Hello,

We sell inspection gear to roofers, solar installers and volunteer search teams. They ask us for a folding camera quadcopter drone that lives in a shoulder bag and is flying a minute after the bag is opened. We will sell it under our own name and have it made under contract, 6,000 a year.

It carries two camera modules that we already buy: a 48 MP colour one and a 640 x 480 thermal one. Each has a case 15 mm square, weighs about 10 g and is held by two M1.6 threads 10 mm apart. The picture must stay steady in flight. The view must tilt from straight down to 25 degrees above the horizon, pan 40 degrees each way and stay level through 30 degrees of bank each way. On flat ground the camera must not touch down, wherever it points.

The ratings for the box are 950 g ready to fly, 11.4 V, 94 W average draw and 36 minutes a charge. Folded, with its propellers on, it must fit a bag compartment of 260 x 220 x 130 mm. Users change the battery in the field without tools and take it into aircraft cabins, so it must stay under 100 Wh.

It works outdoors in dry weather from 0 to 40 °C, in wind up to 10 m/s, and lands on dusty ground. It should notice obstacles ahead and hold its place near the ground where satellite reception is poor. It talks to our handset on 2.4 and 5.8 GHz. We need a USB-C port and a microSD slot, covered against dust.

The maker assembles small electronics. It has machining, sheet metal and printing in house, and regular suppliers for plastics, rubber, castings, forgings, extrusions, springs, textiles, coatings and circuit boards.

Regards,
Product manager, inspection equipment

# The design

**What has to be lifted, and for how long**

1. *Mass.* The estimate is battery 333 g, motors 170, propellers 37, arms 125, gimbal with cameras 120, shells and screws 135, boards and cooling 75: 995 g in all. I size for that, not for the 950 g asked.

2. *Thrust.* Hover takes 0.995 x 9.81 / 4 = 2.4 N a rotor. I estimate 5,500 rpm in hover and 8,000 at full load, so full thrust is 2.44 x (8,000 / 5,500)² = 5.2 N. That leaves a factor of two for wind.

3. *Rotor size.* Two-blade rotors of 219 mm need 50 W of ideal hover power for all four. At 180 mm it would be 50 x 219 / 180 = 61 W, so the smaller rotor loses. The rotor axes stand 231 mm apart fore and aft, which leaves 12 mm between the discs seen from above.

4. *Battery.* 11.4 V means three 3.8 V cells in series. At 5.5 Ah they hold 62.7 Wh. The four motors are held to 8 A each, 32 A in all, against 44 A from cells rated at 8 C.

**Getting 525 mm of drone into the bag**

5. *Folding arms.* Open, the rotors cover about 525 x 450 mm, so fixed arms are out. The arms are 128 mm from hinge to rotor. Folded, the front leg ends about 3 mm short of the tail, so a longer arm would soon lengthen the package.

6. *Two heights.* The front arms hinge 35 mm above the rear ones. They swing back along the waist, and the rear arms swing forward beneath them. At one height both pairs would want the same strip. With the rear pair moved outside by a pod's 27 mm a side, the width would grow from 196 to about 250 mm.

7. *Unequal legs.* The front pods are high and the rear ones low, so the front legs are long and the rear ones short. The long legs are hollow and hold the radio antennas, clear of the boards.

8. *Battery as belly.* The pack drops out downward. Drawn out to the rear, it would have to pass through the block that holds the rear hinges. Two keys lead it in, and two sprung acetal hooks hold it with 1.1 mm of overlap.

**Hinges that stay put in flight**

9. *Detent.* Motor reaction, 0.08 N m at peak, tries to turn each arm about its upright hinge. A coil spring presses two hardened steel face cams together. Its rate is 32.7 N/mm and it is squeezed 1.4 mm, so it gives 46 N. The ramp climbs 1.3 mm in 32 degrees, or 2.33 mm a radian: 46 x 2.33 = 0.107 N m holds the arm on its stop before friction helps. Leaving the stop takes 0.2 to 0.3 N m, about 2 N of hand force at the motor. A friction hinge would loosen with wear and give no click.

10. *Lift at the hinge.* 5.2 N x 128 mm, over about 16 mm between the pin's upper and lower supports, is 42 N at each pin's top. The sideways parts of the left and right forces oppose each other. A 1.2 mm stainless bridge joins the front pair, and one moulded seat joins the rear pair.

**Blades that fold and straighten themselves**

11. Each blade swings on a 3 mm steel pin, 9.5 mm from the rotor axis. A blade of about 3 g with its centre 50 mm out pulls 0.003 x 0.05 x 838² = 105 N at 8,000 rpm, which straightens it. Hub and cap hold the pin at both ends. A pip marks the clockwise blades and their two arms.

**A steady camera under the nose**

12. *Three axes.* Two axes could level the picture but not pan it 40 degrees. Yaw, roll and pitch each get a hollow direct-drive motor of 10 mN m. A load of 0.1 kg at a 30 mm radius is 9 x 10⁻⁵ kg m², so the motor reaches 100 degrees a second in about 16 ms. Geared servos would add play.

13. *Structure.* The yaw arm, roll yoke, two cheeks and camera shell are thin A380 die castings. Reamed holes centre the motors, and dowels locate the cheeks. The camera sits between its pitch motor and a 683 bearing. The whole gimbal hangs on four silicone dampers.

**Leads, heat and sensing**

14. *Leads.* Motor leads run inside the arms, leave by a window beside the hinge and slide into a loop in the body as the arm folds. Ties take their pull. Camera leads pass through the gimbal motors' hollow shafts. With equal plugs the satellite board and a vision camera could be swapped, so the satellite board's plug and socket have one contact more.

15. *Heat.* A 25 mm fan behind the gimbal blows over the boards. The 4 W video module meets a finned heat sink through a 1.6 mm pad: 0.0016 / (3 x 0.018²) = 1.6 K/W, about 7 K.

16. *Sensing.* Two vision cameras stand 54.6 mm apart on one metal bracket. An optical flow and range sensor looks down from the tail.

**How each family is made**

- *Frame, arms, arm covers, hinge parts of the tail, hubs, blades:* injection moulded PA6-GF30, for stiffness. Walls are mostly 1.2 to 1.4 mm, with draft.
- *Outer covers, legs, camera face, battery case and lid:* injection moulded PC-ABS. The battery lid is welded on.
- *Port door and front feet:* moulded TPU, soft enough for their pegs and spigots to squeeze into place.
- *Battery latches:* moulded acetal. *Lamp lenses:* moulded PC. *Power key:* moulded silicone. *Springs:* coiled. *Circuit boards:* FR4, from a board supplier.
- *Gimbal castings and heat sink:* die cast; the gimbal's fits are drilled and reamed afterwards.
- *Cams:* metal injection moulded 42CrMo4, hardened. Milling the helical ramps on 48,000 cams a year would be slow.
- *Bridge, nose bracket, gimbal plate:* stamped sheet.
- *Hinge and blade pins:* cold headed. *Pitch axle:* turned. *Pads:* die cut.
- *Bought:* motors, cells, cameras, fan, bearing, dampers, connectors, antennas, screws.

**Order of assembly**

1. Screw motor and leg to each arm, lay in the leads, fit the cover, then load spring and cams and screw in the hinge pin.
2. Fit fan, nose panel, gimbal mount and vision cameras to the frame. Press in the front arms and screw down the bridge.
3. Build the tail with the rear arms and screw it on from below.
4. Fit the motor board, solder and tie the motor leads, then fit the main board.
5. Build and balance the gimbal apart, and screw it to its plate from above.
6. Fit the heat sink, top cover, chin cover, port door and propellers.
7. Build the pack, weld its lid and click it in. Calibrate and fly a hover test.

For service, the top cover comes off with the gimbal in place. A damaged arm needs its motor leads unsoldered; I accept that to save three connectors an arm.

**Against the brief**

- 950 g: missed, about 995 g estimated. A smaller battery would save the 45 g but shorten the flight, so I ask the buyer whether the mass as weighed, about 995 g, may stand on the box.
- 94 W and 36 minutes: missed. Ideal power of 50 W at 40 to 45 % efficiency, plus electronics, gives 120 to 145 W. With a tenth of the charge kept back, 56 Wh last 23 to 28 minutes. This is the main weakness, and the bag's spare length doesn't cure it: arms 30 mm longer would set the rotor axes about 257 mm apart, and even rotors of that full size need 50 x 219 / 257 = 43 W ideal, or 95 W at 45 % before electronics. The buyer must choose between printing the measured draw and time, and a larger bag for a heavier drone with still longer arms and larger rotors.
- 11.4 V: met. Under 100 Wh: met, 62.7 Wh. For aircraft cabins the pack must also pass the UN 38.3 transport tests, which are still to come.
- Bag: met, about 230 x 196 x 116 mm in 260 x 220 x 130, the width taken over the splayed rear blades.
- Tilt 90 down and 30 up, pan 45 each way, roll 35 each way: met, against 90, 25, 40 and 30 asked.
- Camera off the ground: met, about 10 mm at full roll.
- Battery without tools: met. The user lifts the drone and presses both sides.
- Both camera modules carried on their own threads: met, each by two M1.6 screws 10 mm apart.
- Covered USB-C and microSD: met. Both sockets stand on the main board's left edge, in line with their openings, and one door covers them. The USB-C socket reaches 0.5 mm past the edge; set back, it would let the plug's 6.5 mm grip strike the board before the plug is home.
- 6,000 a year: not shown yet. Moulding, die casting and stamping suit that number, but the cams need a metal injection moulder, whom the maker doesn't have among its regular suppliers, and the hours of assembly and testing must be worked out.
- Flying within a minute, steady picture, wind, 0 to 40 °C, dust, obstacle sensing, holding place near the ground and radio range: to be tested.
- 2.4 and 5.8 GHz: the radio module and both leg antennas are specified for the two bands; the link with the buyer's handset is still to be tried.

One more weak spot: the folded rear rotors pass only 0.3 mm under the body's shoulder. Hinge play and moulding tolerance can use that up, so before release the rear motor decks must come down, or the shoulder go up, by what a tolerance sum over arm, hinge and motor demands.

design.py (build123d, millimetres) builds the pieces and their assembly, and ends with product, the parts list, where each made piece names the folder of its shop programs. Its other words: bodies: what moves as one, the first standing still; joins: how the copies of a body hold; joints: a tree, each at 0 in the pose drawn; after: joints that move first; holds_by: the pair that keeps a setting, or hand, or load; loose: taken away before the rest moves; lifted: off the floor for this move; stops: copies that meet at the end of a range; followers: pushed along until they touch; springs: their two ends; cables: drawn only; order: each copy with the way it comes from, and how far; show: about six seconds of the product at work; comes_out: pulls right out; in_place: wound, tied or threaded where it sits; yearly: how many are made in a year; spec: the ratings, loads, sizes and flows of such a product; drives: what moves each axis; balances: it walks, flies, swims or balances. Part 1 of 4:

FILE: design.py
"""Folding camera quadcopter. +x is its left, -y its nose, and it stands on z = 0."""

import functools
import math

from build123d import *

# Outlines are lists of (a, b) or (a, b, corner radius); a symmetric one is given by its left half.

# Mouldings and screws
WALL = 1.2
DRAFT = 1
PIN_DRAFT = 0.6
GAP = 0.15  # seam between neighbouring covers
PILOT, CLEAR, BOSS, WELL = 1.6, 2.3, 4.4, 4.2  # for 2 mm thread-forming screws
SMALL_PILOT, SMALL_CLEAR, SMALL_BOSS, SUNK_HEAD = 1.35, 1.9, 3.6, 3.1  # for 1.7 mm countersunk screws
PILOT_DEPTH = 5.6
SUNK_GRIP = 1.4

# Body
SEAM_Z = 92.8
SIDE_DRAFT = 2
ROOF_Z = 63  # roof of the battery bay
CHIN_Z = 30.4
SHOULDER_Z, LEDGE_Z = 73.2, 76
WAIST = [(27.4, -78), (26.3, -23), (26.3, 96.5, 10)]
NOSE = [(0, -134, 120), (32.8, -130.8, 3.5), (32.3, -69.5, 2), (47.4, -65.2, 1.5), (47.4, -48, 12), (45.6, -39, 3), (24.5, -24)]
NOSE_ROOM = [*NOSE[:2], (32.3, -69.5, 2), (37.2, -68.1, 1.8), (37.2, -58.8, 1.8), (24, -58.2), (24, -54)]
KEEL = [(-36.2, CHIN_Z, 3), (-23.1, ROOF_Z, 5), (78, ROOF_Z, 1.5), (78.6, 69.5, 2), (95.5, 76, 7), (107, 110)]
BAY_FRONT, BULKHEAD_Y, BULKHEAD_LEAN = -68, -62, 1
SLAT_ANGLE, INLET_RIBS = -35, [(6.5 + 2.2 * k, 10 + 2.6 * k) for k in range(3)]  # from the fan's axis
SKIN_RECESS = 0.25
NOSE_KEEL = [(-140, 110), (-140, 82.4), (-121, 80.2, 20), (-108, 77.4, 40), (BAY_FRONT, SHOULDER_Z), (-20, SHOULDER_Z), (-20, 110)]
SEAM = [(-170, SEAM_Z), (53, SEAM_Z, 340), (130, 72.9), (130, 140), (-170, 140)]
EYE_X, EYE_Y, EYE_Z, EYE_D = 27.3, -131.3, 87.1, 8.2
JOWL = [(-136, 33, 82, 6.5), (-104, 34, 74.6, 3.4)]  # y, half width, underside, radius: rounds the nose under the eyes
SCOOP_SIDE = [(-139, 93.6), (-115.5, 74.9), (-139, 74.9)]
SCOOP_FRONT = [(22.5, 74), (15.6, 93)]
PANEL = [(24.5, -120.3), (34, -106), (34, -69.2)]
PANEL_SCREWS = [(27.3, -108, 79.6), (27.3, -78, 76.4)]  # x, y, top of the pad
COVER_SCREWS = [(39.6, -63.7, 89.6), (15, 84, 82.6)]  # x, y, end of the cover's boss
COVER_HOOK, HOOK_SIZE, HOOK_CATCH = (17.5, -126, 88.4), (2.8, 1.2), 0.5  # the nose is hooked down, so the cover comes off with the gimbal in place
CHIN_SCREW = (21, -58)
CHIN_LOW, CHIN_BACK, CHIN_BAY = 25, -53.5, (40, 10)  # the bay in its front edge lets the gimbal's fork swing past
DOOR_Y, DOOR_Z, DOOR_SIZE = 2.5, 81.2, (29, 11.6)
DOOR_PEGS, DOOR_TETHER = [(-12.4, -4.3), (0.8, 4.5)], (12.6, -4.2, 8)  # barbed pegs; the tether that it hangs on, and its length
VENT_Y, VENT_Z, VENT_PITCH, VENTS = 18.6, 88.3, 4.4, 4
COVER = [*NOSE[:3], (47.4, -65.2, 3), (47.4, -45.5, 7), (27, -38.5, 4), (26.3, 10, 300), (25.75, 95.95, 10)]
COVER_EDGE, COVER_WALL = 2.3, 1.4
# y, height at the middle, a half width and the height there
CROWN = [(-140, 96.6, 32, 95.1), (-120, 98.5, 32, 96), (-92, 100.2, 32, 97), (-60, 101, 32, 98.3), (-30, 101, 26, 98.6), (0, 100.4, 26, 97),
         (25, 99, 26, 95.9), (53, 96.3, 26, 93.1), (76, 92.8, 26, 89.7), (100, 87.3, 26, 84.3)]
COVER_TABS = [(31, -96, SEAM_Z), (24.95, -16, SEAM_Z), (24.9, 12, SEAM_Z), (24.85, 46, 90.9)]
BAFFLE = [(26.8, -62.7, 1), (26.8, -58.8), (25.4, -58.8), (25.4, -61.2)]
BAFFLE_NOTCH, HOOD_END = (10, 87.4), -33  # width and floor of the leads' notch; where the cover's rib meets its wall

# Tail
TAIL = [(24.9, 43.7, 1.5), (25.1, 47.5), (41.5, 59.5, 7), (41.5, 70, 8), (37.5, 77.8, 3)]
TAIL_BOX = [(23.4, 43.9, 1.5), (23.4, 77.6, 1.5)]
TAIL_LOW, TAIL_DECK, SEAT_LOW = 37, 42.1, 56
SEAT_FRONT = [(46, 40), (46, 57.6), (25.8, ROOF_Z, 2)]
TAIL_SCREWS, TAIL_GRIP = [(11, 50), (17, 70)], 4.6
GUIDE = [(25.4, 36, 0.6), (27.4, 36, 0.6), (27.4, 48.4, 1.2), (19, 48.4, 0.8), (19, 46.2, 0.8), (25.4, 46.2, 0.5)]
GUIDE_LOW = 9
BLISTER, BLISTER_LOW = [(13.5, 57, 4), (13.5, 76.3, 4)], 29.5
TAIL_RECESS = (14, 11), (27.5, 68)
SENSOR_Y, SENSOR_EYES = 66.6, 4.2
WIRE_WAY = (0, 66)
TAIL_SLOTS, TAIL_SLOT, TAIL_SLOT_PITCH = 7, (2.2, 11), 3.4

# Battery: three 3.8 V cells of 5.5 Ah
PACK_TOP, PACK_LOW = 62.7, 5.4
PACK_SEAM = [(-70, 30.1), (-36, 30.1, 3.3), (-22.9, PACK_TOP, 4.7), (70, PACK_TOP), (70, 120), (-70, 120)]
PACK_KEEL = [(-53.4, 70), (-53, 24.7, 1.6), (-35, 24.7, 1.5), (-29.7, PACK_LOW, 2), (41.2, PACK_LOW, 2), (43.45, 70)]
PACK_EDGE = 1.8
PACK_SLOT = (20.2, 37, 2.4)  # height, length, width
PACK_VENT = (7, 1.4)  # width and depth of a notch in the rear rim
PACK_DOTS = (-39, 5.6, 5)  # y, pitch, count
PACK_OVAL, PACK_PANEL = ((6, 3.2), (-17.4, -41.8)), (39, 22.6)  # size and place; width and top of the sunk panel in front
GRILLE = (5.5, 5.4, 5.6, 7, 11, 2.4)  # middle y, pitches, counts, hole
FLOOR_PAD, FLOOR_WINDOW, SIDE_PAD, SWELL_PAD, SEAT_PAD = (41, 62, 1), (9, 52), (30, 16, 3), (36, 22, 6), (12, 9, 3)  # foam as cut
SIDE_PAD_AT, SWELL_PAD_Y, SEAT_PAD_AT, PAD_SQUEEZE = (19, 24), 23, (14.6, -44.6), 1
CELL, CELL_Y, CELL_Z = (41, 63, 14.5), 7.3, PACK_LOW + WALL + FLOOR_PAD[2]  # the stack has 4 mm to swell
END_RIBS, REAR_RIB, SHELF = (4, 12), 19.3, 0.6
# Two keys lead the pack in ahead of hooks and blades and take its side loads: y, size, height, lead-in
FRONT_KEY, REAR_KEY, KEY_PLAY = (-44, (14, 6), 13, 3), (36, (8, 1.4), 6.2, 1.6), 0.2
SEAT_BUMP = (18, 38)  # the seat pads press the nose down, and so the tail up onto these
FILM, FILM_R = 0.5, 1
LATCH_Y, LATCH_Z, LATCH_SIZE = -16.8, 48.4, (13, 9.6)
LATCH_FOOT, LATCH_SWING, LATCH_TILT = (22.15, 39.5), 4.2, 20  # the edge that it rocks on, how far in use, and how far when it is put in
HOOK_Y, HOOK_W, HOOK_X, HOOK_THICK, HOOK_BARB = -12.4, 6, 20.6, 1.8, 1.2
LATCH_SPRING = (4, 0.4, 9, 19, 14)  # outside, wire, coils, free, fitted
LATCH_SPRING_Z, LATCH_PLAY = 59.2, 0.05

# Arms: u runs out from the hinge, v across
ARM_LENGTH = 128
FRONT_HINGE, FRONT_SWEEP, FRONT_FOLD = (40, -52), -28, 116
REAR_HINGE, REAR_SWEEP, REAR_FOLD = (33, 66), 24.5, -111
FRONT_ROOT, REAR_ROOT, ROOT_HEIGHT = 77.2, 42.3, 13.2
FRONT_DECK, REAR_DECK, DECK = 89.5, 46, 2
ARM_WALL, ROOT_R, POD_R, ARM_EDGE = 1.3, 6.55, 13.6, 1
POD_FLARE = 34
FRONT_TOP = [(150, FRONT_DECK), (108, FRONT_DECK, 30), (14.5, 94, 2), (10.5, FRONT_ROOT + ROOT_HEIGHT, 1.5), (-12, FRONT_ROOT + ROOT_HEIGHT)]
FRONT_SEAM = [(-12, FRONT_ROOT), (8, FRONT_ROOT), (8, 78.6), (101, 74.4), (138.5, 74.4), (140.5, 77), (150, 77)]
FRONT_CAP = [(101.2, 80), (101.2, 73), (109.5, 68.8, 3), (150, 68.8), (150, 80)]
CAP_DRAFT, LEG_LEAN = 8, 6.5
FRONT_LEG = [(77, 2.3, 17.2, 7, 3.6), (9, -3, 7, 5.7, 3)]  # z, inner and outer face from the rotor axis, half width, radius
FRONT_FOOT = (0, -3.4, 5.8, 5.5, 2.9)
LAMP_U, LAMP_SIZE, LAMP_LOW = -8.6, (11, 10), 65.6
REAR_TOP = [(150, REAR_DECK), (114, REAR_DECK, 0.5), (111, 52.1, 2), (20.3, 57.5, 2), (17, REAR_ROOT + ROOT_HEIGHT, 1.5), (-12, REAR_ROOT + ROOT_HEIGHT)]
REAR_SEAM = [(-12, REAR_ROOT), (8, REAR_ROOT), (8, 43.6), (18.8, 43.6), (22.5, 39), (150, 36)]
REAR_KEEL = [(8.15, 50), (8.15, REAR_ROOT), (18.2, REAR_ROOT, 1.5), (26.8, 31.7, 2), (109, 29.8), (150, 29.8), (150, 50)]
REAR_SPLIT = [(95, 50), (115.5, 21), (0, 21), (0, 50)]
REAR_LEG = [(30.5, -2, 12.8, 5.2, 2.4), (18, 1.6, 12.6, 4.7, 2.2), (1, 2, 12.3, 4.4, 2)]
PAD = 1
FOOT_PAD = [(-4.95, -4.2, 2), (4.95, -4.2, 2), (4.95, 4.2, 2), (-4.95, 4.2, 2)]
COVER_U, COVER_V = (33, 87), 3.3
CAP_SCREW = (1, 9.3)
ROOT_WALL, ROOT_WEB, ROOT_REACH = 3, 12.4, 24  # the root's wall, and how far it is closed and thick
ARM_RIBS = (22, 44, 58, 72, 98)
WIRE_WINDOW, WINDOW_DEPTH = (11.2, 7, 6, 4.4), 9  # u, height over the root, length, height
ROOT_PANEL, ROOT_GROOVE = (3, 15.2, 6.8), (-4.6, 2, 5.4, 0.45)  # on the rear arms: from u, to u, height; the groove's depth
WIRE_BEND = [(18, -0.6), (13.4, 1.2), (11.2, 4.6), (8.6, 7.7), (3.5, 8.6)]  # u, v: the wires leave by the window and pass round the barrel
FOLD_STOP, OPEN_STOP, SHUT_STOP = (16, 20, 84), (6, 8.4), (14, 16.4, 50)  # from u, to u, top: of the folded front arm, and of the open and the folded rear arm
POD_WIRE = -9

# Fold detent: two lobes under a coil spring, greased with their keys; it takes 0.2 to 0.3 N m to leave a stop, and snaps home from 27 degrees
CAM_D, CAM_FLATS, CAM_FOOT, CAM_FACE, CAM_THICK = 10, 8.4, 2.8, 2, 2
CAM_PRESS, CAM_PLAY, CAM_KEY = 0.06, 0.15, (2, 4.15)  # the foot in its socket, the arm on the cam; a key's width, and how near it comes to the pin's axis
LOBE_HEIGHT, LOBE_FROM = 1.3, 2.7
LOBE_TIP, LOBE_RAMP, CAM_VALLEY = 6, 32, 27  # degrees: half the tip, the ramp, and the free turn each way in a valley
CAM_RELIEF = 0.8  # takes the run-out of the pin's thread
CAM_LEAD = 5  # the open arm stands this far up the ramp, more than the play of the keys, so that it presses on its stop
CAM_TURN, CAM_LIFT = CAM_VALLEY + CAM_LEAD, LOBE_HEIGHT * CAM_LEAD / LOBE_RAMP
PIN_D, PIN_COLLAR, PIN_SPIGOT, PIN_THREAD, PIN_SOCKET, SOCKET_DEPTH = 4, (6.4, 0.4), (4.5, 1.6), (3, 4.2), 2, 1.4
PIN_CONE = (PIN_COLLAR[0] - PIN_D) / 2
ROOT_GAP, PLATE, ROOT_ROOF = 0.5, 1.2, 1.7
HINGE_SPRING = (8, 1.2, 2, 8.7, ROOT_HEIGHT - ROOT_ROOF - CAM_FACE - CAM_LIFT - CAM_THICK)  # outside, wire, coils, free, fitted
HINGE_BRIDGE = [(21, -56.5, 3), (27.2, -58.5, 3), (44.9, -56.6, 4.4), (44.9, -47.4, 4.4), (27.2, -45.5, 3), (21, -47.5, 3)]
HINGE_SCREWS, HINGE_CORES = [(30.7, -55.1), (30.7, -48.9)], [(29.8, -55.6), (29.8, -48.8)]
PLATE_Z = FRONT_ROOT + ROOT_HEIGHT + ROOT_GAP

# Rotors
MOTOR_D, MOTOR_H, BELL_LOW, BELL_HIGH = 28, 20, 2.5, 17.3
BELL_SLOTS, BELL_SLOT = 5, (12, 1.9)
STATOR_D, STACK = 22, 8
MOTOR_SCREW_R, MOTOR_SCREWS, MOTOR_THREAD = 8, 4, 3  # the 16 x 16 cross of a 22 mm motor
HUB_SCREW_Y, BLADE_PIVOT = 4.8, 9.5
HUB_EAR, HUB_WEB, BLADE_ROOT, HUB_CAP, BLADE_PLAY = 2.4, 1.4, 2.2, 1.2, 0.1
HUB = [(5.1, -7.5, 2), (14, -4.3, 4.2), (14, 4.3, 4.2), (5.1, 7.5, 2)]
SPINE = (10.2, 14.6)  # the folded blades stop on it
BLADE_PIN, BLADE_PIN_HEAD, BLADE_EYE, BLADE_HEEL, BLADE_SWING = 3, (4.8, 0.9), 4.2, 3.85, 91.5
RIVET, RIVET_HEAD = 2.2, (3.6, 0.7)  # the pin's end under its shoulder, riveted in a recess of the hub
HAND_MARK, ARM_MARK, BLADE_MARK = (2.4, 0.35), 103, (10.5, 0.85)  # a pip on the clockwise blades and on their arms
# 8.7 x 4.3 inch blade: span from the pivot, leading edge, trailing edge, their heights, thickness, the trailing edge's thickness, camber
BLADE = [(6.5, 3.9, -3.9, 0, 0, 2.1, 1.2, 0), (10, 4.6, -5, 0.2, -0.5, 2.2, 0.9, 0.1), (16, 7, -9.4, 1, -2.8, 2.1, 0.3, 0.5), (25, 8.5, -13, 1.7, -5.1, 1.9, 0.3, 0.9),
         (40, 8.3, -13.2, 1.6, -4.9, 1.7, 0.3, 0.9), (60, 6.5, -11.5, 1.3, -3.1, 1.5, 0.3, 0.7), (80, 4.2, -9.5, 1, -1.7, 1.35, 0.3, 0.5),
         (93, 1.8, -8.3, 0.8, -0.9, 1.25, 0.3, 0.3), (100.2, -3, -7.5, 0.4, -0.3, 1.1, 0.3, 0.1)]
# control points of a skin, from the round nose: shares of the chord, of the camber, of the thickness and of the trailing edge's thickness
AEROFOIL = [(0, 0, 0, 0), (0, 0, 0.8, 0), (0.1, 0.3, 1.15, 0), (0.35, 1.5, 1.05, 0), (0.7, 1.1, 0.8, 0), (0.98, 0.1, 0.95, 0), (1, 0, 0, 1)]  # it tapers late so that the mould fills

# Gimbal
YAW_Y, PITCH_Y, GIMBAL_Z = -100, -117.5, 42.2
YAW_FACE, ROLL_FACE, PITCH_FACE = 76.3, -84.5, 23.5  # the rotors' faces
GIMBAL_MOTOR_D, GIMBAL_MOTOR_H, GIMBAL_SCREW_R = 20, 8, 7
FLOOR, FINE_CLEAR, FINE_THREAD, CABLE_WAY, SHAFT_BORE = 1.3, 1.8, 1.6, 3.4, 4.6
PILOT_BORE, MOTOR_PILOT, LEAD_HOLE = 8, (7.97, 1), 3  # both faces of a motor are centred in reamed holes; its lead leaves through the stator's face
CAST_OUT, CAST_IN = 2, 4  # draft of the die castings
YAW_DISC, YAW_LOW, CAP_R, CAP_THICK = 10.8, 71.8, 9.5, 1
YAW_ARM = [(-93, YAW_FACE), (-84, YAW_FACE, 3), (-74, 56), (-73.8, 52), (-79.8, 52), (-79.8, 56.5), (-87.5, YAW_LOW, 1.5), (-93, YAW_LOW)]
YAW_CHANNEL = [(-92.6, 80), (-92.2, 73.4), (-86, 73.4, 2), (-78, 56.8), (-75.2, 54.6), (-75.2, 50), (-65, 50), (-65, 80)]
YAW_RECESS = [(-86.6, 68.4), (-85.2, 68.4), (-80.4, 57.5), (-86.6, 57.5)]
YAW_GROOVE, BUSH_END = [(2.05, 49), (3.05, 81)], 1.1
# Yaw and roll meet their own stops 3 degrees past their ranges
YAW_POST, YAW_POST_SIZE, YAW_SLOT = (4.1, 12), (2.2, 3), (12.7, 3.6, 48)  # the post runs in an arc of the gimbal's plate: radius, width, turn each way
ROLL_LUG, ROLL_LUG_D, ROLL_LUG_REACH = (13.4, 5.5), 2.2, 7
ROLL_R, ROLL_SEAM, YOKE_FRONT, YOKE_HALF = 12.5, -80, -92, 6.5
YOKE_SCREW_Y, YOKE_DOWEL_Y, YOKE_SCREW_Z, DOWEL, DOWEL_SLOT = -90, -86.6, 3.7, (2, 6), (2.02, 2.4, 0.6)
PITCH_R, PITCH_RIM, SIDE_COVER, SIDE_WALL = 13.3, 24.2, 3, 1.1
CHEEK_END, SIDE_COVER_END = -84.6, -86
FORK_X = PITCH_FACE + GIMBAL_MOTOR_H
CAMERA, CAMERA_R, CAMERA_WALL, BEZEL = (45, 28, 30), 3.5, 1.6, 1.2
LENS_X, LENS_Z, COLOUR_LENS, THERMAL_LENS = 10.2, 0.6, 14.4, 11.6
MODULE, MODULE_SCREW, MODULE_FOOT = 15, 5, 0.6
CAMERA_BOARD, CAMERA_BOSS, CAMERA_PLUG = (37, 23, 0.8), 0.6, (0, 9.7)
BEARING, JOURNAL = (3, 7, 3), 2.99  # 683; it floats on its journal, since the motor locates the camera
AXLE_FLANGE, AXLE_D, AXLE_CONE, AXLE_SHOULDER, AXLE_JOURNAL = (18, 2.5), 4, 1.5, GIMBAL_MOTOR_H - 0.3, 3.3
STOP_PIN, STOP_LUGS = (2, 8), (26, -146)  # the pitch axis meets them 8 degrees past each end of its range
DAMPERS = [(x, YAW_Y + y) for x in (-15, 15) for y in (-13, 13)]
SHEET, BRACKET_Z, DAMPER_HOLE, VISION_BACK = 1, 90.8, 3.8, -122.4

# Electronics
MOTOR_BOARD, MOTOR_BOARD_Y, MOTOR_BOARD_Z, MOTOR_BOARD_HOLES = (45, 65, 1.6), 14.5, 69.5, (39, 15)
MAIN_BOARD, MAIN_BOARD_Y, MAIN_BOARD_Z, MAIN_BOARD_HOLES = (45.6, 92, 1.2), 14.5, 79, (38, 72)
GNSS_BOARD, GNSS_BOARD_Y, GNSS_BOARD_Z, GNSS_BOARD_HOLES = (34, 50, 1), -55, 92.4, (27, 43)
PACK_BOARD, PACK_BOARD_Y, PACK_BOARD_Z, PACK_BOARD_HOLES = (46, 45, 1.2), 17.5, 57.6, (40.6, 35)
STUD, STUD_SHOULDER = 2, 3.4
LAMP_BOARD, LEG_ANTENNA = (12, 9, 0.8), (5, 0.8, 52)
POWER_PLUG_Y, POWER_PLUG, POWER_BLADES, POWER_PITCH, POWER_HOLE = 8, (25.2, 6), 7, 3.2, 1.6
SOCKET_HEIGHT, BLADE_GRIP = 5.2, 4.2
VIDEO_Y, VIDEO = 32, (20, 20, 2.4)
SINK_Z, SINK_FINS, SINK_PITCH = 84.2, 8, 4.2
PATCH_Y, PATCH, KEY_Y = -66, (18, 18, 4), -36
SWITCH_W, SWITCH_BODY, SWITCH_H, SWITCH_BUTTON, SWITCH_SPAN, SWITCH_LEGS, SWITCH_TRAVEL = 6, 3.5, 4.3, 3.5, 9, 4.5, 0.25
USB_Y, CARD_Y = -4.5, 9
USB_SOCKET, CARD_SOCKET, USB_REACH = (7.35, 8.94, 3.3), (14.5, 14, 1.9), 0.5  # length, width, height; how far the USB-C socket stands past the board, whose edge the plug's grip must clear
BOARD_HOLE, BOARD_R = 2.2, 2
CELL_TABS, TAB_Y, TAB_SLOT = [6.2 * (k - 2.5) for k in range(6)], 37.5, (4.4, 0.9)
# where the leads end, from the middle of their boards
MOTOR_PADS = [(side * 11.2, end * 30) for end in (-1, 1) for side in (1, -1)]
GIMBAL_PLUGS, LAMP_PLUGS, COAX_PLUG = [(10 * k, -42.6) for k in (-1, 0, 1)], [(18.2, -42.6), (-18.2, -42.6)], (0, -35.5)
EYE_PLUGS, GNSS_PLUG, FAN_PLUG, ANTENNA_PLUGS = [(6.3, -28.3), (-6.3, -28.3)], (-6.3, -22.5), (4.5, -22.5), [(5.6, -12), (0.2, -12)]
DOWN_PLUG, LEAD_PLUGS = (-10, 42.8), [(3, 7.4), (-5, 42)]  # the board lead's plugs lie on the motor board and under the main board
FAN, FAN_Z, FAN_PITCH, FAN_HOLE = (25, 7), 53, 20, 2.8
TIE, TIE_HEAD, LEAD = (2.5, 1), (5, 4.7, 3.6), 2.6  # strap, head, and a motor's sleeved leads
# The arms' leads slide in their notches as the arms fold, and loops inside take the slack; a tie behind a fork or slot takes their pull
FRONT_NOTCH, REAR_NOTCH = (26, -40.6, FRONT_ROOT + WIRE_WINDOW[1]), (22.8, 56.5, REAR_ROOT + WIRE_WINDOW[1])
FRONT_FORK, REAR_TIE = (11.2, -28.5, 73.4), (8.5, WIRE_WAY[1], ROOF_Z + WALL + TIE_HEAD[1] / 2 + 0.1)
BUNDLE, BUNDLE_TIE = 3.8, (26, -0.8)  # a front arm's three leads are tied together behind the window, which the tie can't pass: u, v


def tan(degrees):
    return math.tan(math.radians(degrees))


def both(half):
    """A left half and its mirror image."""
    return [*half, *((-p[0], *p[1:]) for p in reversed(half) if p[0])]


def outline(points, inset=0):
    """The face inside a polygon with rounded corners, drawn in by inset."""
    spots = [Vector(*p[:2]) for p in points]
    hand = math.copysign(1, sum(a.cross(b).Z for a, b in zip(spots, spots[1:] + spots[:1])))
    corners = []
    for k, spot in enumerate(spots):
        a, b = (spot - spots[k - 1]).normalized(), (spots[(k + 1) % len(spots)] - spot).normalized()
        spot += Vector(0, 0, hand).cross(a + b) * (inset / (1 + a.dot(b)))
        radius = max(points[k][2] - inset * math.copysign(1, hand * a.cross(b).Z), 0.3) if len(points[k]) > 2 else 0
        reach = radius * abs(a.cross(b).Z) / (1 + a.dot(b))
        corners.append((spot - a * reach, a, spot + b * reach))
    edges = []
    for (start, way, end), following in zip(corners, corners[1:] + corners[:1]):
        if (end - start).length > 1e-6:
            edges.append(Edge.make_tangent_arc(start, way, end))
        if (following[0] - end).length > 1e-6:
            edges.append(Edge.make_line(end, following[0]))
    return Face(Wire(edges))


def oblong(size, radius, at=(0, 0)):
    return [(at[0] + i * size[0] / 2, at[1] + j * size[1] / 2, radius) for i, j in ((-1, -1), (1, -1), (1, 1), (-1, 1))]


def drafted(points, root, tip, draft=DRAFT, inset=0, true_at=None):
    """An outline drawn along z from root to tip, narrowing by its draft; it has its size at the root, or at true_at."""
    face = outline(points, inset - (0 if true_at is None else abs(true_at - root) * tan(draft)))
    if not draft:
        return Pos(0, 0, root) * Solid.extrude(face, (0, 0, tip - root))
    solid = Solid.extrude_taper(face if face.normal_at().Z > 0 else -face, (0, 0, abs(tip - root)), draft)
    return Pos(0, 0, root) * (solid if solid.center().Z * (tip - root) > 0 else solid.mirror(Plane.XY))


def along_x(points, inset=0, start=-80, end=80):
    """A side view (y, z) drawn across."""
    return Solid.extrude(Plane.YZ.offset(start) * outline(points, inset), (end - start, 0, 0))


def along_y(points, inset=0, start=-160, end=160):
    """A view (x, z) drawn along y."""
    return Solid.extrude(Plane.XZ.offset(-start) * outline(points, inset), (0, end - start, 0))


def peg(at, root, tip, d, draft=PIN_DRAFT):
    """A boss, or the pin that cores a hole: d across at its tip."""
    plane, height = Plane((*at[:2], root), z_dir=(0, 0, tip - root)), abs(tip - root)
    return Solid.make_cone(d / 2 + height * tan(draft), d / 2, height, plane) if draft else Solid.make_cylinder(d / 2, height, plane)


def blunt(tool, end, radius=0.5):
    """A pocket's tool with a radius round its lower (0) or upper (-1) end."""
    return tool.fillet(radius, tool.faces().sort_by(Axis.Z)[end].edges())


def wall_boss(at, d, toward):
    """The outline of a boss that is joined to a wall at its full width."""
    way = (Vector(*toward) - Vector(*at[:2])).normalized()
    across, back = Vector(-way.Y, way.X) * (d / 2), Vector(*at[:2]) - way * (d / 2)
    return [(*tuple(p)[:2], *r) for p, r in ((back + across, [d / 2 - 0.01]), (back - across, [d / 2 - 0.01]), (Vector(*toward) - across, []), (Vector(*toward) + across, []))]


def hole(at, start, end, d):
    return peg(at, start, end, d, 0)


def block(x0, x1, y0, y1, z0, z1):
    return Solid.make_box(abs(x1 - x0), abs(y1 - y0), abs(z1 - z0), Plane((min(x0, x1), min(y0, y1), min(z0, z1))))


def countersunk(at, head):
    """The seat of a 1.7 mm countersunk screw that goes up, its head's face at that height."""
    profile = [(0, -9), (SUNK_HEAD / 2 + 0.2, -9), (SUNK_HEAD / 2 + 0.05, 0.15), (SMALL_CLEAR / 2, 0.8), (SMALL_CLEAR / 2, SUNK_GRIP + 0.5), (0, SUNK_GRIP + 0.5)]
    return Pos(*at[:2], head) * Solid.revolve(Plane.XZ * outline(profile), 360, Axis.Z)


def pairs(spots):
    return [(side * p[0], *p[1:]) for p in spots for side in (1, -1)]


def corners(pitches, y=0):
    return [(i * pitches[0] / 2, y + j * pitches[1] / 2) for i in (1, -1) for j in (-1, 1)]


def ring(radius, count, start=0):
    return [(radius * math.cos(a := math.radians(start + 360 * k / count)), radius * math.sin(a)) for k in range(count)]


def twin(*shapes):
    """Features of the left side and their mirror images on the right."""
    return [*shapes, *(s.mirror(Plane.YZ) for s in shapes)]


def height_on(line, u):
    a, b = next((a, b) for a, b in zip(line, line[1:]) if min(a[0], b[0]) <= u <= max(a[0], b[0]) and a[0] != b[0])
    return a[1] + (b[1] - a[1]) * (u - a[0]) / (b[0] - a[0])


def on_arm(hinge, angle, u, v):
    c, s = math.cos(math.radians(angle)), math.sin(math.radians(angle))
    return hinge[0] + u * c - v * s, hinge[1] + u * s + v * c


def side_x(z):
    """Half the waist's width at that height."""
    return WAIST[1][0] - (SEAM_Z - z) * tan(SIDE_DRAFT)


def bulkhead_y(z):
    return BULKHEAD_Y - (z - FAN_Z) * tan(BULKHEAD_LEAN)


def rim_of(part, face_test):
    """The edges between the faces that pass the test and all others."""
    edges = [e for f in part.faces() if face_test(f) for e in f.edges()]
    return [e for e in edges if sum(e.is_same(other) for other in edges) == 1]


def mirrored(part, plane=Plane.XZ):
    with BuildPart() as other:
        add(part.mirror(plane))
    return other.part


def double_d(d, flats):
    return Face(Wire.make_circle(d / 2)).intersect(Face.make_rect(d + 2, flats)).faces()[0]


# ---------------------------------------------------------------- body

def waist(inset=0):
    return drafted(both(WAIST), SEAM_Z + 4, 0, SIDE_DRAFT, inset, SEAM_Z)


@functools.cache
def nose(inset=0):
    """The nose with its shoulders; drawn in, the room inside it."""
    with BuildPart() as body:
        add(drafted(both(NOSE_ROOM if inset else NOSE), SEAM_Z + 2, SHOULDER_Z - 2, DRAFT, inset, SEAM_Z))
        add(along_x(NOSE_KEEL, inset), mode=Mode.INTERSECT)
        jowl = Solid.make_loft([(Plane.XZ.offset(-y) * outline(both([(x, z, r), (x, 120)]), inset)).outer_wire() for y, x, z, r in JOWL], ruled=True)
        add(block(-40, 40, JOWL[0][0] + 0.5, JOWL[1][0] - 0.5, 60, 110).cut(jowl), mode=Mode.SUBTRACT)
        add(along_x(SCOOP_SIDE, -inset) & along_y(both(SCOOP_FRONT), -inset), mode=Mode.SUBTRACT)
    return body.part


def hold(inset=WALL):
    """The room behind the bulkhead."""
    return waist(inset) & along_x([(bulkhead_y(110), 110), (bulkhead_y(CHIN_Z), CHIN_Z), *KEEL], inset)


def gimbal_bay(inset=WALL):
    return waist(inset) & along_x([(-90, 15), (bulkhead_y(15) + WALL - inset, 15), (bulkhead_y(SHOULDER_Z) + WALL - inset, SHOULDER_Z + WALL - inset), (-90, SHOULDER_Z + WALL - inset)])


def panel_zone(inset=0):
    return drafted(both(NOSE_ROOM), 83, 68, DRAFT, WALL + inset + (SEAM_Z - 83) * tan(DRAFT)) & drafted(both(PANEL), 60, 90, 0, inset)


def arm_pocket(inset=0):
    """Room for a front arm to swing in; its front face is the stop of the open arm."""
    stop = [on_arm(FRONT_HINGE, FRONT_SWEEP, u, v) for u, v in ((24, -6.5), (6, -6.5), (2.5, -7.3))]
    return drafted([*stop, (27.4, -57.6, 3), (26.9, -20), (66, -20)], 100, LEDGE_Z - inset, PIN_DRAFT, -inset, FRONT_ROOT)


def cam_socket(hinge, angle, root):
    """The keyed seat into which a fixed cam is pressed."""
    return Pos(*hinge, root - CAM_FOOT) * Rot(0, 0, angle) * Solid.extrude(double_d(CAM_D - CAM_PRESS, CAM_FLATS - CAM_PRESS), (0, 0, CAM_FOOT))


def lead_slot(x, z):
    """An open slot in a fork, for a lead that runs along y."""
    half = LEAD / 2 + 0.2
    return along_y([(x - half, z - half, half - 0.1), (x + half, z - half, half - 0.1), (x + half + 0.3, z + 6), (x - half - 0.3, z + 6)])


def side_wall():
    """Sketch plane on the left wall at the port door."""
    return Plane((side_x(DOOR_Z), DOOR_Y, DOOR_Z), x_dir=(0, 1, 0), z_dir=(1, 0, -tan(SIDE_DRAFT)))


def fan_plane():
    return Plane((0, BULKHEAD_Y, FAN_Z), x_dir=(1, 0, 0), z_dir=(0, -1, -tan(BULKHEAD_LEAN)))


def make_middle_frame():
    floor = ROOF_Z + WALL
    with BuildPart() as frame:
        add(waist() & along_x([(BAY_FRONT - 0.6, 110), (BAY_FRONT + 0.4, CHIN_Z), *KEEL]))
        add(nose())
        add(twin(arm_pocket()), mode=Mode.SUBTRACT)
        for room in (hold(), nose(WALL), gimbal_bay(), panel_zone()):
            add(room, mode=Mode.SUBTRACT)
        add(drafted(oblong((5.4, 2), 0.4, (0, PANEL[2][1] - 0.5)), SHOULDER_Z - 1, SHOULDER_Z + 3, 0), mode=Mode.SUBTRACT)  # clears the nose panel's gate
        # front hinges: cam seat, stop of the folded arm, recess under the ledge
        folded = FRONT_SWEEP + FRONT_FOLD
        stop = [on_arm(FRONT_HINGE, folded, u, ROOT_R - 0.05) for u in FOLD_STOP[:2]]
        stop += [(25.4, stop[1][1]), (25.4, stop[0][1])]
        add(twin(peg(FRONT_HINGE, LEDGE_Z - 1, FRONT_ROOT - 0.2, 12.8), drafted(stop, LEDGE_Z - 1, FOLD_STOP[2], PIN_DRAFT, 0, FRONT_ROOT)))
        add(twin(cam_socket(FRONT_HINGE, FRONT_SWEEP - CAM_TURN, FRONT_ROOT)), mode=Mode.SUBTRACT)
        add(twin(drafted([(28.5, -57, 1), (33, -57, 1), (33.5, -45, 2), (44, -44.6, 1), (43.5, -40.4, 1), (28.5, -30, 1)], SHOULDER_Z - 1, SHOULDER_Z + 1.2)), mode=Mode.SUBTRACT)
        # bosses of the hinge bridge, standing on the ledges
        (x, front), (_, rear) = HINGE_SCREWS
        add(twin(drafted([(26.6, -58.7), (x + 2, -58.7), (x + 2, front + 2, 1.9), (26.6, front + 2)], LEDGE_Z - 0.5, PLATE_Z, PIN_DRAFT, 0, PLATE_Z),
                 drafted(wall_boss((x, rear), BOSS - 0.4, (26.6, rear)), LEDGE_Z - 0.5, PLATE_Z, PIN_DRAFT, 0, PLATE_Z)))
        add(twin(*(peg(p, SHOULDER_Z, PLATE_Z - PILOT_DEPTH - 1, 1.8, DRAFT) for p in HINGE_CORES)), mode=Mode.SUBTRACT)
        # posts of the boards, and bosses for the tail, chin, nose panel and nose bracket
        add([peg(p, floor - 0.5, MOTOR_BOARD_Z, BOSS) for p in corners(MOTOR_BOARD_HOLES, MOTOR_BOARD_Y)])
        add([peg(p, height_on(KEEL, p[1] - 2) + 0.8, MAIN_BOARD_Z, BOSS - 0.4) & hold(WALL / 2) for p in corners(MAIN_BOARD_HOLES, MAIN_BOARD_Y)])
        add([peg(p, floor - 0.5, ROOF_Z + 7.4, BOSS, DRAFT) for p in pairs(TAIL_SCREWS)])
        add([peg(p, CHIN_Z + WALL / 2, tip, SMALL_BOSS, DRAFT) for p in pairs([CHIN_SCREW]) for tip in (CHIN_LOW + SUNK_GRIP, CHIN_Z + WALL + 1.2)])
        for x, y, z in PANEL_SCREWS:
            add(twin(peg((x, y), z, BRACKET_Z, BOSS - 0.2), drafted(oblong((4.4, 1.1), 0.3, (x + 2.3, y)), z, BRACKET_Z - 1, PIN_DRAFT)))
        # the fan slides down into two rails
        low, side = FAN_Z - FAN[0] / 2, FAN[0] / 2 + 0.1
        wall, lip = bulkhead_y(low) + WALL / 2, bulkhead_y(low) + WALL + FAN[1] + 0.1
        rail = [(side, wall), (side + WALL, wall), (side + WALL, lip + WALL, 1), (side - 2, lip + WALL), (side - 2, lip), (side, lip)]
        add(twin(drafted(rail, CHIN_Z + WALL / 2, FAN_Z + 4, PIN_DRAFT, 0, low), drafted(oblong((4, 1.1), 0.3, (side - 1.4, lip - 3.5)), CHIN_Z + WALL / 2, low - 0.05, PIN_DRAFT, 0, low)))
        # a baffle on the bulkhead turns the fan's air aft; forks hold the front motors' leads
        add(drafted(both(BAFFLE), SHOULDER_Z + WALL / 2, SEAM_Z + 1, PIN_DRAFT, 0, SHOULDER_Z + WALL))
        x, y, z = FRONT_FORK
        add(twin((drafted(oblong((19, 1.1), 0.3, (x + 5.5, y)), 40, z + 3, PIN_DRAFT, 0, z) & hold(WALL / 2)).cut(lead_slot(x, z))))
        # wells of the top cover's hooks and screws
        add([peg(p, 66, top, WELL + 2.2) & inside for spot, top, inside in ((COVER_HOOK, COVER_HOOK[2] + WALL, nose(WALL / 2)), (COVER_SCREWS[1], COVER_SCREWS[1][2], hold(WALL / 2))) for p in pairs([spot])])
        # the wall is doubled behind the port door
        add(drafted(oblong((3, DOOR_SIZE[0] + 2.4), 0.5, (side_x(DOOR_Z) - 0.9, DOOR_Y)), floor - 0.5, DOOR_Z + 7.6, PIN_DRAFT, 0, DOOR_Z) & waist(WALL / 2))
        add(along_x(SEAM), mode=Mode.SUBTRACT)
        add([c for p in pairs(COVER_SCREWS) for c in (peg(p, 60, p[2] - WALL, WELL), hole(p, 60, 100, CLEAR))], mode=Mode.SUBTRACT)
        add([peg(p, 100, p[2], BOSS + 0.3) for p in pairs(COVER_SCREWS[:1])], mode=Mode.SUBTRACT)
        add([c for p in pairs([COVER_HOOK]) for c in (peg(p, 60, p[2], WELL), drafted(oblong((HOOK_SIZE[0] + 0.3, 2.1), 0.3, (p[0], p[1] + 0.2)), p[2] - 1, 100, 0))], mode=Mode.SUBTRACT)
        add([hole(p, z - PILOT_DEPTH, z + 1, PILOT) for spots, z in ((corners(MOTOR_BOARD_HOLES, MOTOR_BOARD_Y), MOTOR_BOARD_Z), (pairs(HINGE_SCREWS), PLATE_Z), (pairs(PANEL_SCREWS), BRACKET_Z))
             for p in spots], mode=Mode.SUBTRACT)
        add([hole(p, MAIN_BOARD_Z - PILOT_DEPTH - 0.6, MAIN_BOARD_Z + 1, PILOT) for p in corners(MAIN_BOARD_HOLES, MAIN_BOARD_Y)], mode=Mode.SUBTRACT)
        add([peg(p, ROOF_Z + 8, ROOF_Z - 1, PILOT - 0.1) for p in pairs(TAIL_SCREWS)], mode=Mode.SUBTRACT)
        add([hole(p, CHIN_LOW, CHIN_Z + 4, SMALL_PILOT) for p in pairs([CHIN_SCREW])], mode=Mode.SUBTRACT)
        add([hole(p, p[2] - 1, p[2] + 5.1, SMALL_PILOT) for p in pairs(PANEL_SCREWS)], mode=Mode.SUBTRACT)
        # notches for the hinge bridge, the satellite board and the leads; windows for the latches, the power plug, the pack's keys and the tail's leads
        add([drafted(both(HINGE_BRIDGE), 100, PLATE_Z, DRAFT, -0.2, PLATE_Z), *twin(drafted(oblong((12, 6), 1, (26, FRONT_NOTCH[1])), 100, FRONT_NOTCH[2] - 2.8, DRAFT, 0, FRONT_NOTCH[2]))], mode=Mode.SUBTRACT)
        add([drafted(oblong((width, 6), 0, (0, BULKHEAD_Y)), 100, z, 3, 0, z) for width, z in ((GNSS_BOARD[0] + 0.8, GNSS_BOARD_Z - 0.4), BAFFLE_NOTCH)], mode=Mode.SUBTRACT)
        with BuildSketch(Plane.XY.offset(ROOF_Z - 1)):
            with Locations(*pairs([(HOOK_X - 2.1, HOOK_Y)])):
                Rectangle(4.4, HOOK_W + 0.6)
            with Locations((0, POWER_PLUG_Y)):
                RectangleRounded(POWER_PLUG[0] + 1.5, POWER_PLUG[1] + 1.5, 1)
            with Locations((0, REAR_KEY[0])):
                RectangleRounded(REAR_KEY[1][0] + 2 * KEY_PLAY, REAR_KEY[1][1] + 2, 0.4)
            with Locations(WIRE_WAY):
                RectangleRounded(8, 10, 3)
                SlotOverall(2 * REAR_TIE[0] + LEAD + 0.4, LEAD + 0.4)
        extrude(amount=WALL + 2, mode=Mode.SUBTRACT)
        add(drafted(oblong(FRONT_KEY[1], 2.4, (0, FRONT_KEY[0])), CHIN_Z - 1, CHIN_Z + WALL + 1, 0, -KEY_PLAY), mode=Mode.SUBTRACT)
        # air leaves under the tail and through the side vents
        add([drafted(oblong(TAIL_SLOT, 1, ((k - (TAIL_SLOTS - 1) / 2) * TAIL_SLOT_PITCH, 86)), 68, 78, 0) for k in range(TAIL_SLOTS)], mode=Mode.SUBTRACT)
        with BuildSketch(Plane.YZ.offset(22), Plane.YZ.offset(-30)):
            with Locations(*[(VENT_Y + k * VENT_PITCH, VENT_Z - 0.4 * k) for k in range(VENTS)]):
                SlotOverall(5.6, 2, rotation=105)
        extrude(amount=8, mode=Mode.SUBTRACT)
        # port door: recess, nail notch, peg holes, USB-C plug (12.35 x 6.5 grip) and microSD card (11 x 1) with room for a nail
        with BuildSketch(side_wall().offset(-WALL)):
            RectangleRounded(DOOR_SIZE[0] + 0.5, DOOR_SIZE[1] + 0.5, 1.7)
            with Locations((0, DOOR_SIZE[1] / 2)):
                RectangleRounded(9.5, 2.6, 0.6)
        extrude(amount=3, dir=(1, 0, 0), mode=Mode.SUBTRACT)
        with BuildSketch(Plane.YZ.offset(22)):
            with Locations((USB_Y, MAIN_BOARD_Z + MAIN_BOARD[2] + 1.65)):
                RectangleRounded(12.4, 6.6, 2)
            with Locations((CARD_Y, MAIN_BOARD_Z + MAIN_BOARD[2] + 1)):
                RectangleRounded(12.4, 2.2, 0.6)
                with Locations((0, 0.9)):
                    RectangleRounded(6, 4, 1.5)
            with Locations(*[(DOOR_Y + y, DOOR_Z + z) for y, z, *_ in (*DOOR_PEGS, DOOR_TETHER)]):
                Circle(1)
        extrude(amount=6, mode=Mode.SUBTRACT)
        # eyes, and the air inlet behind the gimbal
        with BuildSketch(Plane.XZ.offset(-EYE_Y - 3)):
            with Locations(*pairs([(EYE_X, EYE_Z)])):
                Circle(EYE_D / 2)
        extrude(amount=8, mode=Mode.SUBTRACT)
        with BuildSketch(Plane.XZ.offset(-BULKHEAD_Y - 2.2)):
            with Locations((0, FAN_Z)):
                Circle(11)
                with Locations(*[Rot(0, 0, SLAT_ANGLE) * Pos(0, 3.6 * k) for k in range(-2, 3)]):
                    Rectangle(30, 1.4, mode=Mode.SUBTRACT)
        extrude(amount=4, mode=Mode.SUBTRACT)
        add(twin(*(fan_plane() * Pos(*p) * Rot(0, 0, SLAT_ANGLE) * drafted(oblong((4.6, 1.2), 0.5), -0.3, 0.6, 5) for p in INLET_RIBS)))
    return frame.part


@functools.cache
def cover_body(inset=0):
    with BuildPart() as body:
        crown = []
        for y, top, x, z in CROWN:
            edge = top - inset - (top - z) * (55 / x) ** 2
            crown.append(Wire([Edge.make_three_point_arc((55, y, edge), (0, y, top - inset), (-55, y, edge)), *Wire.make_polygon([(-55, y, edge), (-55, y, 50), (55, y, 50), (55, y, edge)], close=False).edges()]))
        add(drafted(both(COVER), 70, 110, DRAFT, inset, SEAM_Z) & Solid.make_loft(crown))
        fillet(body.faces().sort_by(Axis.Z)[-1].edges(), COVER_EDGE - inset)
    return body.part


def make_top_cover():
    with BuildPart() as cover:
        add(cover_body())
        add(cover_body(COVER_WALL), mode=Mode.SUBTRACT)
        add(along_x(SEAM), mode=Mode.INTERSECT)
        # bosses for its own screws and the satellite board; tabs that centre it in the frame
        board_top = GNSS_BOARD_Z + GNSS_BOARD[2]
        bosses = [*pairs(COVER_SCREWS), *((*p, board_top) for p in corners(GNSS_BOARD_HOLES, GNSS_BOARD_Y))]
        tabs = twin(*(along_y([(x - 3, 102), (x - 2.8, z - 2), (x - 0.4, z - 2), (x, z - 1.2), (x + 0.05, z + 0.2), (x + 1, z + 0.2), (x + 1.1, 102)])
                      & drafted(oblong((9, 1.3), 0, (x, y)), 103, z - 3, PIN_DRAFT, 0, z) for x, y, z in COVER_TABS))
        add(Part([*tabs, *(peg(p, 102, p[2], BOSS - 0.2) for p in bosses)]) & cover_body(WALL / 2))
        # hooks of the nose
        x, y, z = COVER_HOOK
        tip, stem, back = y - 0.8 - HOOK_CATCH, y - 0.8, y - 0.8 + HOOK_SIZE[1]
        hook = [(tip - 0.2, 102), (tip, SEAM_Z), (stem, SEAM_Z - 1), (stem, z), (tip, z), (tip, z - 0.5), (stem + 0.3, z - 2), (back - 0.05, z - 2), (back + 0.15, 102)]
        add(twin(along_x(hook) & drafted(oblong((HOOK_SIZE[0], 9), 0, (x, y)), 103, z - 3, PIN_DRAFT, 0, z) & cover_body(WALL / 2)))
        # a rib carries the frame's baffle up to the roof, and closes the notches over the arms' leads
        (outer, front, _), (inner, back) = BAFFLE[0], BAFFLE[-1]
        hood = drafted(both([(outer - 0.2, front + 0.2, 1), (outer - 0.2, HOOD_END), (inner - 0.1, HOOD_END), (inner - 0.1, back)]), 103, SEAM_Z + GAP, PIN_DRAFT, 0, SEAM_Z)
        ways = [drafted(oblong((width + 0.8, 6), 0, (0, BULKHEAD_Y)), 85, z + 0.4, 3, 0, z) for width, z in ((GNSS_BOARD[0], board_top), (PATCH[0], board_top + PATCH[2]))]
        tongue = drafted(oblong((1.3, 5.4), 0.3, (outer - 0.95, FRONT_NOTCH[1])), 103, FRONT_NOTCH[2] + 3.2, PIN_DRAFT, 0, FRONT_NOTCH[2] + 3.2)
        add([rib & cover_body(WALL / 2) for rib in (hood.cut(*ways), *twin(tongue))])
        add([hole(p, p[2] - 1, p[2] + PILOT_DEPTH, PILOT) for p in bosses], mode=Mode.SUBTRACT)
        add(hole((0, KEY_Y), 95, 105, 7.3), mode=Mode.SUBTRACT)  # power key
    return cover.part


def make_nose_panel():
    with BuildPart() as panel:
        add(nose().cut(nose(WALL)) & panel_zone(GAP))
        add([peg(p, 70, p[2], 5) & nose(WALL / 2) for p in pairs(PANEL_SCREWS)])
        add([countersunk(p, p[2] - SUNK_GRIP) for p in pairs(PANEL_SCREWS)], mode=Mode.SUBTRACT)
        add(drafted(oblong((36, 44), 17.9, (0, YAW_Y + 4.4)), 68, 84, 0), mode=Mode.SUBTRACT)  # the gimbal's opening
    return panel.part


def chin_body(inset=0):
    return waist(inset) & along_x([(BAY_FRONT + 0.5 - 9 * inset, CHIN_LOW, 0.6), (CHIN_BACK - 0.2, CHIN_LOW, 1.5), (CHIN_BACK, 40), (BAY_FRONT + 0.25 - 9 * inset, 40)], inset)


def make_chin_cover():
    with BuildPart() as chin:
        add(chin_body())
        fillet(rim_of(chin.part, lambda f: abs(f.normal_at().X) > 0.9), 0.5)
        add([chin_body(SUNK_GRIP), block(-40, 40, -90, 0, CHIN_Z, 50)], mode=Mode.SUBTRACT)
        add(drafted(oblong((50, 1.2), 0.3, (0, -61.2)), CHIN_LOW + 1, CHIN_Z) & waist(WALL / 2))  # foot of the bulkhead
        add(drafted(oblong(CHIN_BAY, 3, (0, BAY_FRONT)), CHIN_LOW - 1, CHIN_Z, 0), mode=Mode.SUBTRACT)
        add([countersunk(p, CHIN_LOW) for p in pairs([CHIN_SCREW])], mode=Mode.SUBTRACT)
    return chin.part


def make_port_door():
    with BuildPart() as door:
        with BuildSketch(side_wall().offset(-WALL)):
            RectangleRounded(*DOOR_SIZE, 1.5)
        extrude(amount=WALL / math.cos(math.radians(SIDE_DRAFT)), dir=(1, 0, 0))
        # barbed pegs, which stretch through the wall, and a thinner tether that slides in its hole
        for y, z, r, length in (*((*p, 1, 1.4) for p in DOOR_PEGS), (*DOOR_TETHER[:2], 0.7, DOOR_TETHER[2] + WALL)):
            stud = Solid.revolve(Plane.XZ * outline([(0, -0.6), (r, -0.6), (r, length - 0.1), (1.3, length + 0.3, 0.3), (0.8, length + 1.1), (0, length + 1.1)]), 360, Axis.Z)
            add(Plane((side_x(DOOR_Z + z) - WALL, DOOR_Y + y, DOOR_Z + z), z_dir=(-1, 0, 0)) * stud)
    return door.part


def seat_body(inset=0):
    return drafted(both(TAIL), SEAT_LOW - 5 * inset, 66, DRAFT, inset, SEAT_LOW) & along_y(both(SEAT_FRONT), inset)

def make_hinge_seat():
    """Upper cheek of both rear forks."""
    with BuildPart() as seat:
        add(seat_body())
        add(seat_body(ARM_WALL), mode=Mode.SUBTRACT)
        add([s & seat_body(ARM_WALL / 2) for s in twin(peg(REAR_HINGE, 66, SEAT_LOW, 8.4), drafted(oblong((1.2, 34), 0.3, (22.6, 60.7)), 66, SEAT_LOW, PIN_DRAFT, 0, SEAT_LOW),
                                                      drafted(oblong((7, 1.4), 0.3, (26, REAR_HINGE[1])), 66, SEAT_LOW + 1, PIN_DRAFT, 0, SEAT_LOW))])
        add(twin(hole(REAR_HINGE, 50, SEAT_LOW + PIN_SPIGOT[1], PIN_SPIGOT[0] + 0.1), peg(REAR_HINGE, 50, SEAT_LOW + 3, PIN_SPIGOT[0] - 0.2)), mode=Mode.SUBTRACT)  # sockets of the pins
        add([hole(p, 58, 66, CLEAR) for p in pairs(TAIL_SCREWS)], mode=Mode.SUBTRACT)
        add(drafted(oblong((22, 10), 3, WIRE_WAY), 58, 66, 0), mode=Mode.SUBTRACT)
    return seat.part


def tail_body(inset=0):
    with BuildPart() as body:
        add(drafted(both(TAIL), TAIL_DECK + 3 * inset, TAIL_LOW + inset, SIDE_DRAFT, inset, TAIL_DECK))
        if not inset:
            fillet(body.faces().sort_by(Axis.Z)[0].edges(), 1)
        add(drafted(both(BLISTER), TAIL_LOW + inset + 0.5, BLISTER_LOW + inset, 6, inset))
        if not inset:
            fillet(body.faces().sort_by(Axis.Z)[0].edges(), 1.8)
    return body.part


def make_tail_cover():
    """Lower cheek of both rear forks, with the arms' stops and the battery's guides."""
    floor, well_top = TAIL_LOW + WALL, ROOF_Z - ARM_WALL
    with BuildPart() as tail:
        add(tail_body())
        add(twin(drafted(GUIDE, TAIL_DECK, GUIDE_LOW, PIN_DRAFT)))
        add(tail_body(WALL), mode=Mode.SUBTRACT)
        add(drafted(both(TAIL_BOX), floor - 0.5, SEAT_LOW, PIN_DRAFT, 0, TAIL_DECK).cut(drafted(both(TAIL_BOX), SEAT_LOW + 1, floor - 1, PIN_DRAFT, WALL, SEAT_LOW)) & tail_body(WALL / 2).fuse(block(-50, 50, 40, 80, TAIL_DECK, 70)))
        # the open arm's stop ends in a tongue behind the hinge seat's rim, so that both cheeks hold it
        open_stop = [on_arm(REAR_HINGE, REAR_SWEEP, u, ROOT_R + v) for u, v in ((1, 0.35), (OPEN_STOP[0] - 1, 0.25), *((u, -0.09) for u in OPEN_STOP))]
        shut_stop = [on_arm(REAR_HINGE, REAR_SWEEP + REAR_FOLD, u, 0.09 - ROOT_R) for u in SHUT_STOP[:2]]
        top = REAR_ROOT + ROOT_HEIGHT
        add(twin(peg(REAR_HINGE, floor - 0.5, TAIL_DECK, 12.8), drafted([on_arm(REAR_HINGE, REAR_SWEEP, u, v) for u, v in ((2, 5.4), (6.2, 0.8), (OPEN_STOP[1] - 0.2, ROOT_R + 0.5), (4.6, ROOT_R + 0.5))], floor - 0.5, TAIL_DECK, PIN_DRAFT),
                 drafted([(22.5, 74.6), *open_stop, (36.9, 77.4, 1), (22.5, 77.4)], floor - 0.3, top, PIN_DRAFT, 0, REAR_ROOT),
                 drafted(oblong((10.4, 2.2), 0.5, (30.8, TAIL[-1][1] - ARM_WALL - 1.2)), top - 0.5, top + 2.8, DRAFT, 0, SEAT_LOW),
                 drafted([*shut_stop, (22.5, shut_stop[1][1]), (22.5, shut_stop[0][1])], floor - 0.3, SHUT_STOP[2], PIN_DRAFT, 0, REAR_ROOT)))
        add([peg(p, floor - 0.5, well_top, WELL + 2) for p in pairs(TAIL_SCREWS)])
        add(twin(cam_socket(REAR_HINGE, REAR_SWEEP + CAM_TURN, REAR_ROOT), drafted(oblong((6, 6), 1, (22.5, REAR_NOTCH[1])), 60, 45.5, DRAFT, 0, 45.5)), mode=Mode.SUBTRACT)
        add([c for p in pairs(TAIL_SCREWS) for c in (peg(p, 30, ROOF_Z - TAIL_GRIP, WELL - 0.1), hole(p, 30, 70, CLEAR))], mode=Mode.SUBTRACT)
        add(twin(drafted(oblong(TAIL_RECESS[0], 2, TAIL_RECESS[1]), TAIL_LOW - 0.1, TAIL_LOW + SKIN_RECESS, 20)), mode=Mode.SUBTRACT)
        add([hole(p, BLISTER_LOW - 1, TAIL_LOW, 5.2) for p in pairs([(SENSOR_EYES, SENSOR_Y)])], mode=Mode.SUBTRACT)  # the downward sensor's eyes
    return tail.part


# ---------------------------------------------------------------- battery

def pack_body(inset=0):
    with BuildPart() as body:
        add(waist(inset) & along_x(PACK_KEEL, inset))
        if not inset:
            fillet([e for e in rim_of(body.part, lambda f: abs(f.normal_at().X) > 0.9) if e.center().Z < 69], PACK_EDGE - 0.4)
    return body.part


def pack_vent():
    """Lets air out at the top, and clears the lid's gate."""
    return drafted(oblong((PACK_VENT[0], 6), 0, (0, PACK_KEEL[-1][0] - 1)), PACK_TOP + 1, PACK_TOP - PACK_VENT[1], 5)


def make_battery_case():
    y, pitch_x, pitch_y, across, along, d = GRILLE
    with BuildPart() as case:
        add(pack_body())
        add([pack_body(WALL), along_x(PACK_SEAM), pack_vent()], mode=Mode.SUBTRACT)
        with BuildSketch(Plane.XZ.offset(30)):
            with Locations((0, PACK_SLOT[0])):
                SlotOverall(*PACK_SLOT[1:])
        extrude(amount=6, mode=Mode.SUBTRACT)
        # ribs box the cells in and carry the board while its tabs are soldered; the lid is welded onto two shelves
        front, rear, floor, inside = CELL_Y - CELL[1] / 2 - SIDE_PAD[2] + PAD_SQUEEZE, CELL_Y + CELL[1] / 2, PACK_LOW + WALL / 2, pack_body(WALL / 2)
        add(twin(*(drafted(oblong((1.3, 8), 0.3, (x, front - 4)), floor, CELL_Z + 2 * CELL[2] - 4, PIN_DRAFT, 0, SIDE_PAD_AT[1]).cut(along_x(PACK_SEAM, -WALL - 0.4)) & inside for x in END_RIBS),
                 drafted(oblong((1, 5), 0.3, (REAR_RIB, rear + 3.1)), floor, PACK_BOARD_Z, PIN_DRAFT, 0, PACK_BOARD_Z) & inside,
                 drafted(oblong((5, 1), 0.3, (CELL[0] / 2 + 3.3, PACK_BOARD_Y - PACK_BOARD_HOLES[1] / 2)), floor, PACK_BOARD_Z, PIN_DRAFT, 0, PACK_BOARD_Z) & inside))
        for z, low, start, end in ((PACK_TOP - WALL, CHIN_Z, HOOK_Y + HOOK_W, 50), (PACK_SEAM[0][1] - WALL, PACK_KEEL[1][1] + WALL / 2, -60, PACK_DOTS[0])):
            throat = both([(side_x(z), PACK_KEEL[1][0], 2.3), (side_x(z), height_on([p[1::-1] for p in PACK_KEEL[-2:]], z), 2.3)])
            add((drafted(both([(35, start), (35, end)]), low, z, PIN_DRAFT, 0, z) & inside).cut(drafted(throat, z + 1, low - 1, PIN_DRAFT, WALL + SHELF, z)))
        # each latch rocks in the notches of four ribs
        x, z = LATCH_FOOT
        notch = along_y([(x - 0.05, z), (30, z), (30, z + 2), (x - 0.05 - 2 * tan(LATCH_TILT), z + 2)])
        ribs = [drafted(oblong((4.2, 1.2), 0.3, (x + 0.85, LATCH_Y + 3.6 * k - 5)), floor, z + 1, PIN_DRAFT, 0, z) for k in range(4)]
        add(twin(*(rib.cut(notch) & inside for rib in ribs)))
        with BuildSketch(Plane.XY.offset(PACK_LOW - 1)):
            with Locations((0, y)):
                with GridLocations(pitch_x, pitch_y, across, along):
                    Circle(d / 2)
        extrude(amount=WALL + 1.5, mode=Mode.SUBTRACT)
        with BuildSketch(Plane.XY.offset(23)):
            with Locations((0, PACK_DOTS[0])):
                with GridLocations(PACK_DOTS[1], 1, PACK_DOTS[2], 1):
                    Circle(1)
        extrude(amount=4, mode=Mode.SUBTRACT)
        (top_y, top, _), (low_y, low, _) = PACK_KEEL[2:4]
        sunk = along_x([(top_y + SKIN_RECESS, top), (low_y + SKIN_RECESS, low), (low_y - 9, low), (top_y - 9, top)]) & drafted(oblong((PACK_PANEL[0], 30), 0, (0, low_y)), low - 1, PACK_PANEL[1], DRAFT)
        add([sunk, drafted(oblong(PACK_OVAL[0], 1.5, PACK_OVAL[1]), top - 0.1, top + SKIN_RECESS, 20)], mode=Mode.SUBTRACT)
        # latch windows, each with a scoop for the fingertip and a dimple behind it
        with BuildSketch(Plane.YZ.offset(22), Plane.YZ.offset(-28)):
            with Locations((LATCH_Y, LATCH_Z)):
                RectangleRounded(LATCH_SIZE[0] + 0.5, LATCH_SIZE[1] + 0.5, 1.2)
        extrude(amount=6, mode=Mode.SUBTRACT)
        back, skin = LATCH_Y + LATCH_SIZE[0] / 2, side_x(LATCH_Z)
        add(twin(drafted([(skin - 0.45, back - 1), (skin + 0.3, back + 3), (skin + 0.3, back - 1)], LATCH_Z - 4, LATCH_Z + 4, 0),
                 Pos(skin + 0.9, back + 4, LATCH_Z) * Solid.make_sphere(1.25)), mode=Mode.SUBTRACT)
    return case.part


def front_key(inset=0):
    """The pack's front key, or the room inside it."""
    y, size, height, lead = FRONT_KEY
    key, step = oblong(size, 2.4, (0, y)), PACK_SEAM[0][1]
    neck = step + height - lead
    return [drafted(key, step - WALL / 2 - inset, neck, PIN_DRAFT, inset, CHIN_Z), drafted(key, neck, step + height - 1.25 * inset, 32, inset + (neck - CHIN_Z) * tan(PIN_DRAFT))]


def pad_pockets(grown=0):
    floor = CHIN_Z + PAD_SQUEEZE - SEAT_PAD[2]
    return twin(drafted(oblong(SEAT_PAD, 1, SEAT_PAD_AT), PACK_SEAM[0][1] + (-WALL / 2 if grown >= WALL else 1), floor - grown, 3, -0.2 - grown, floor))
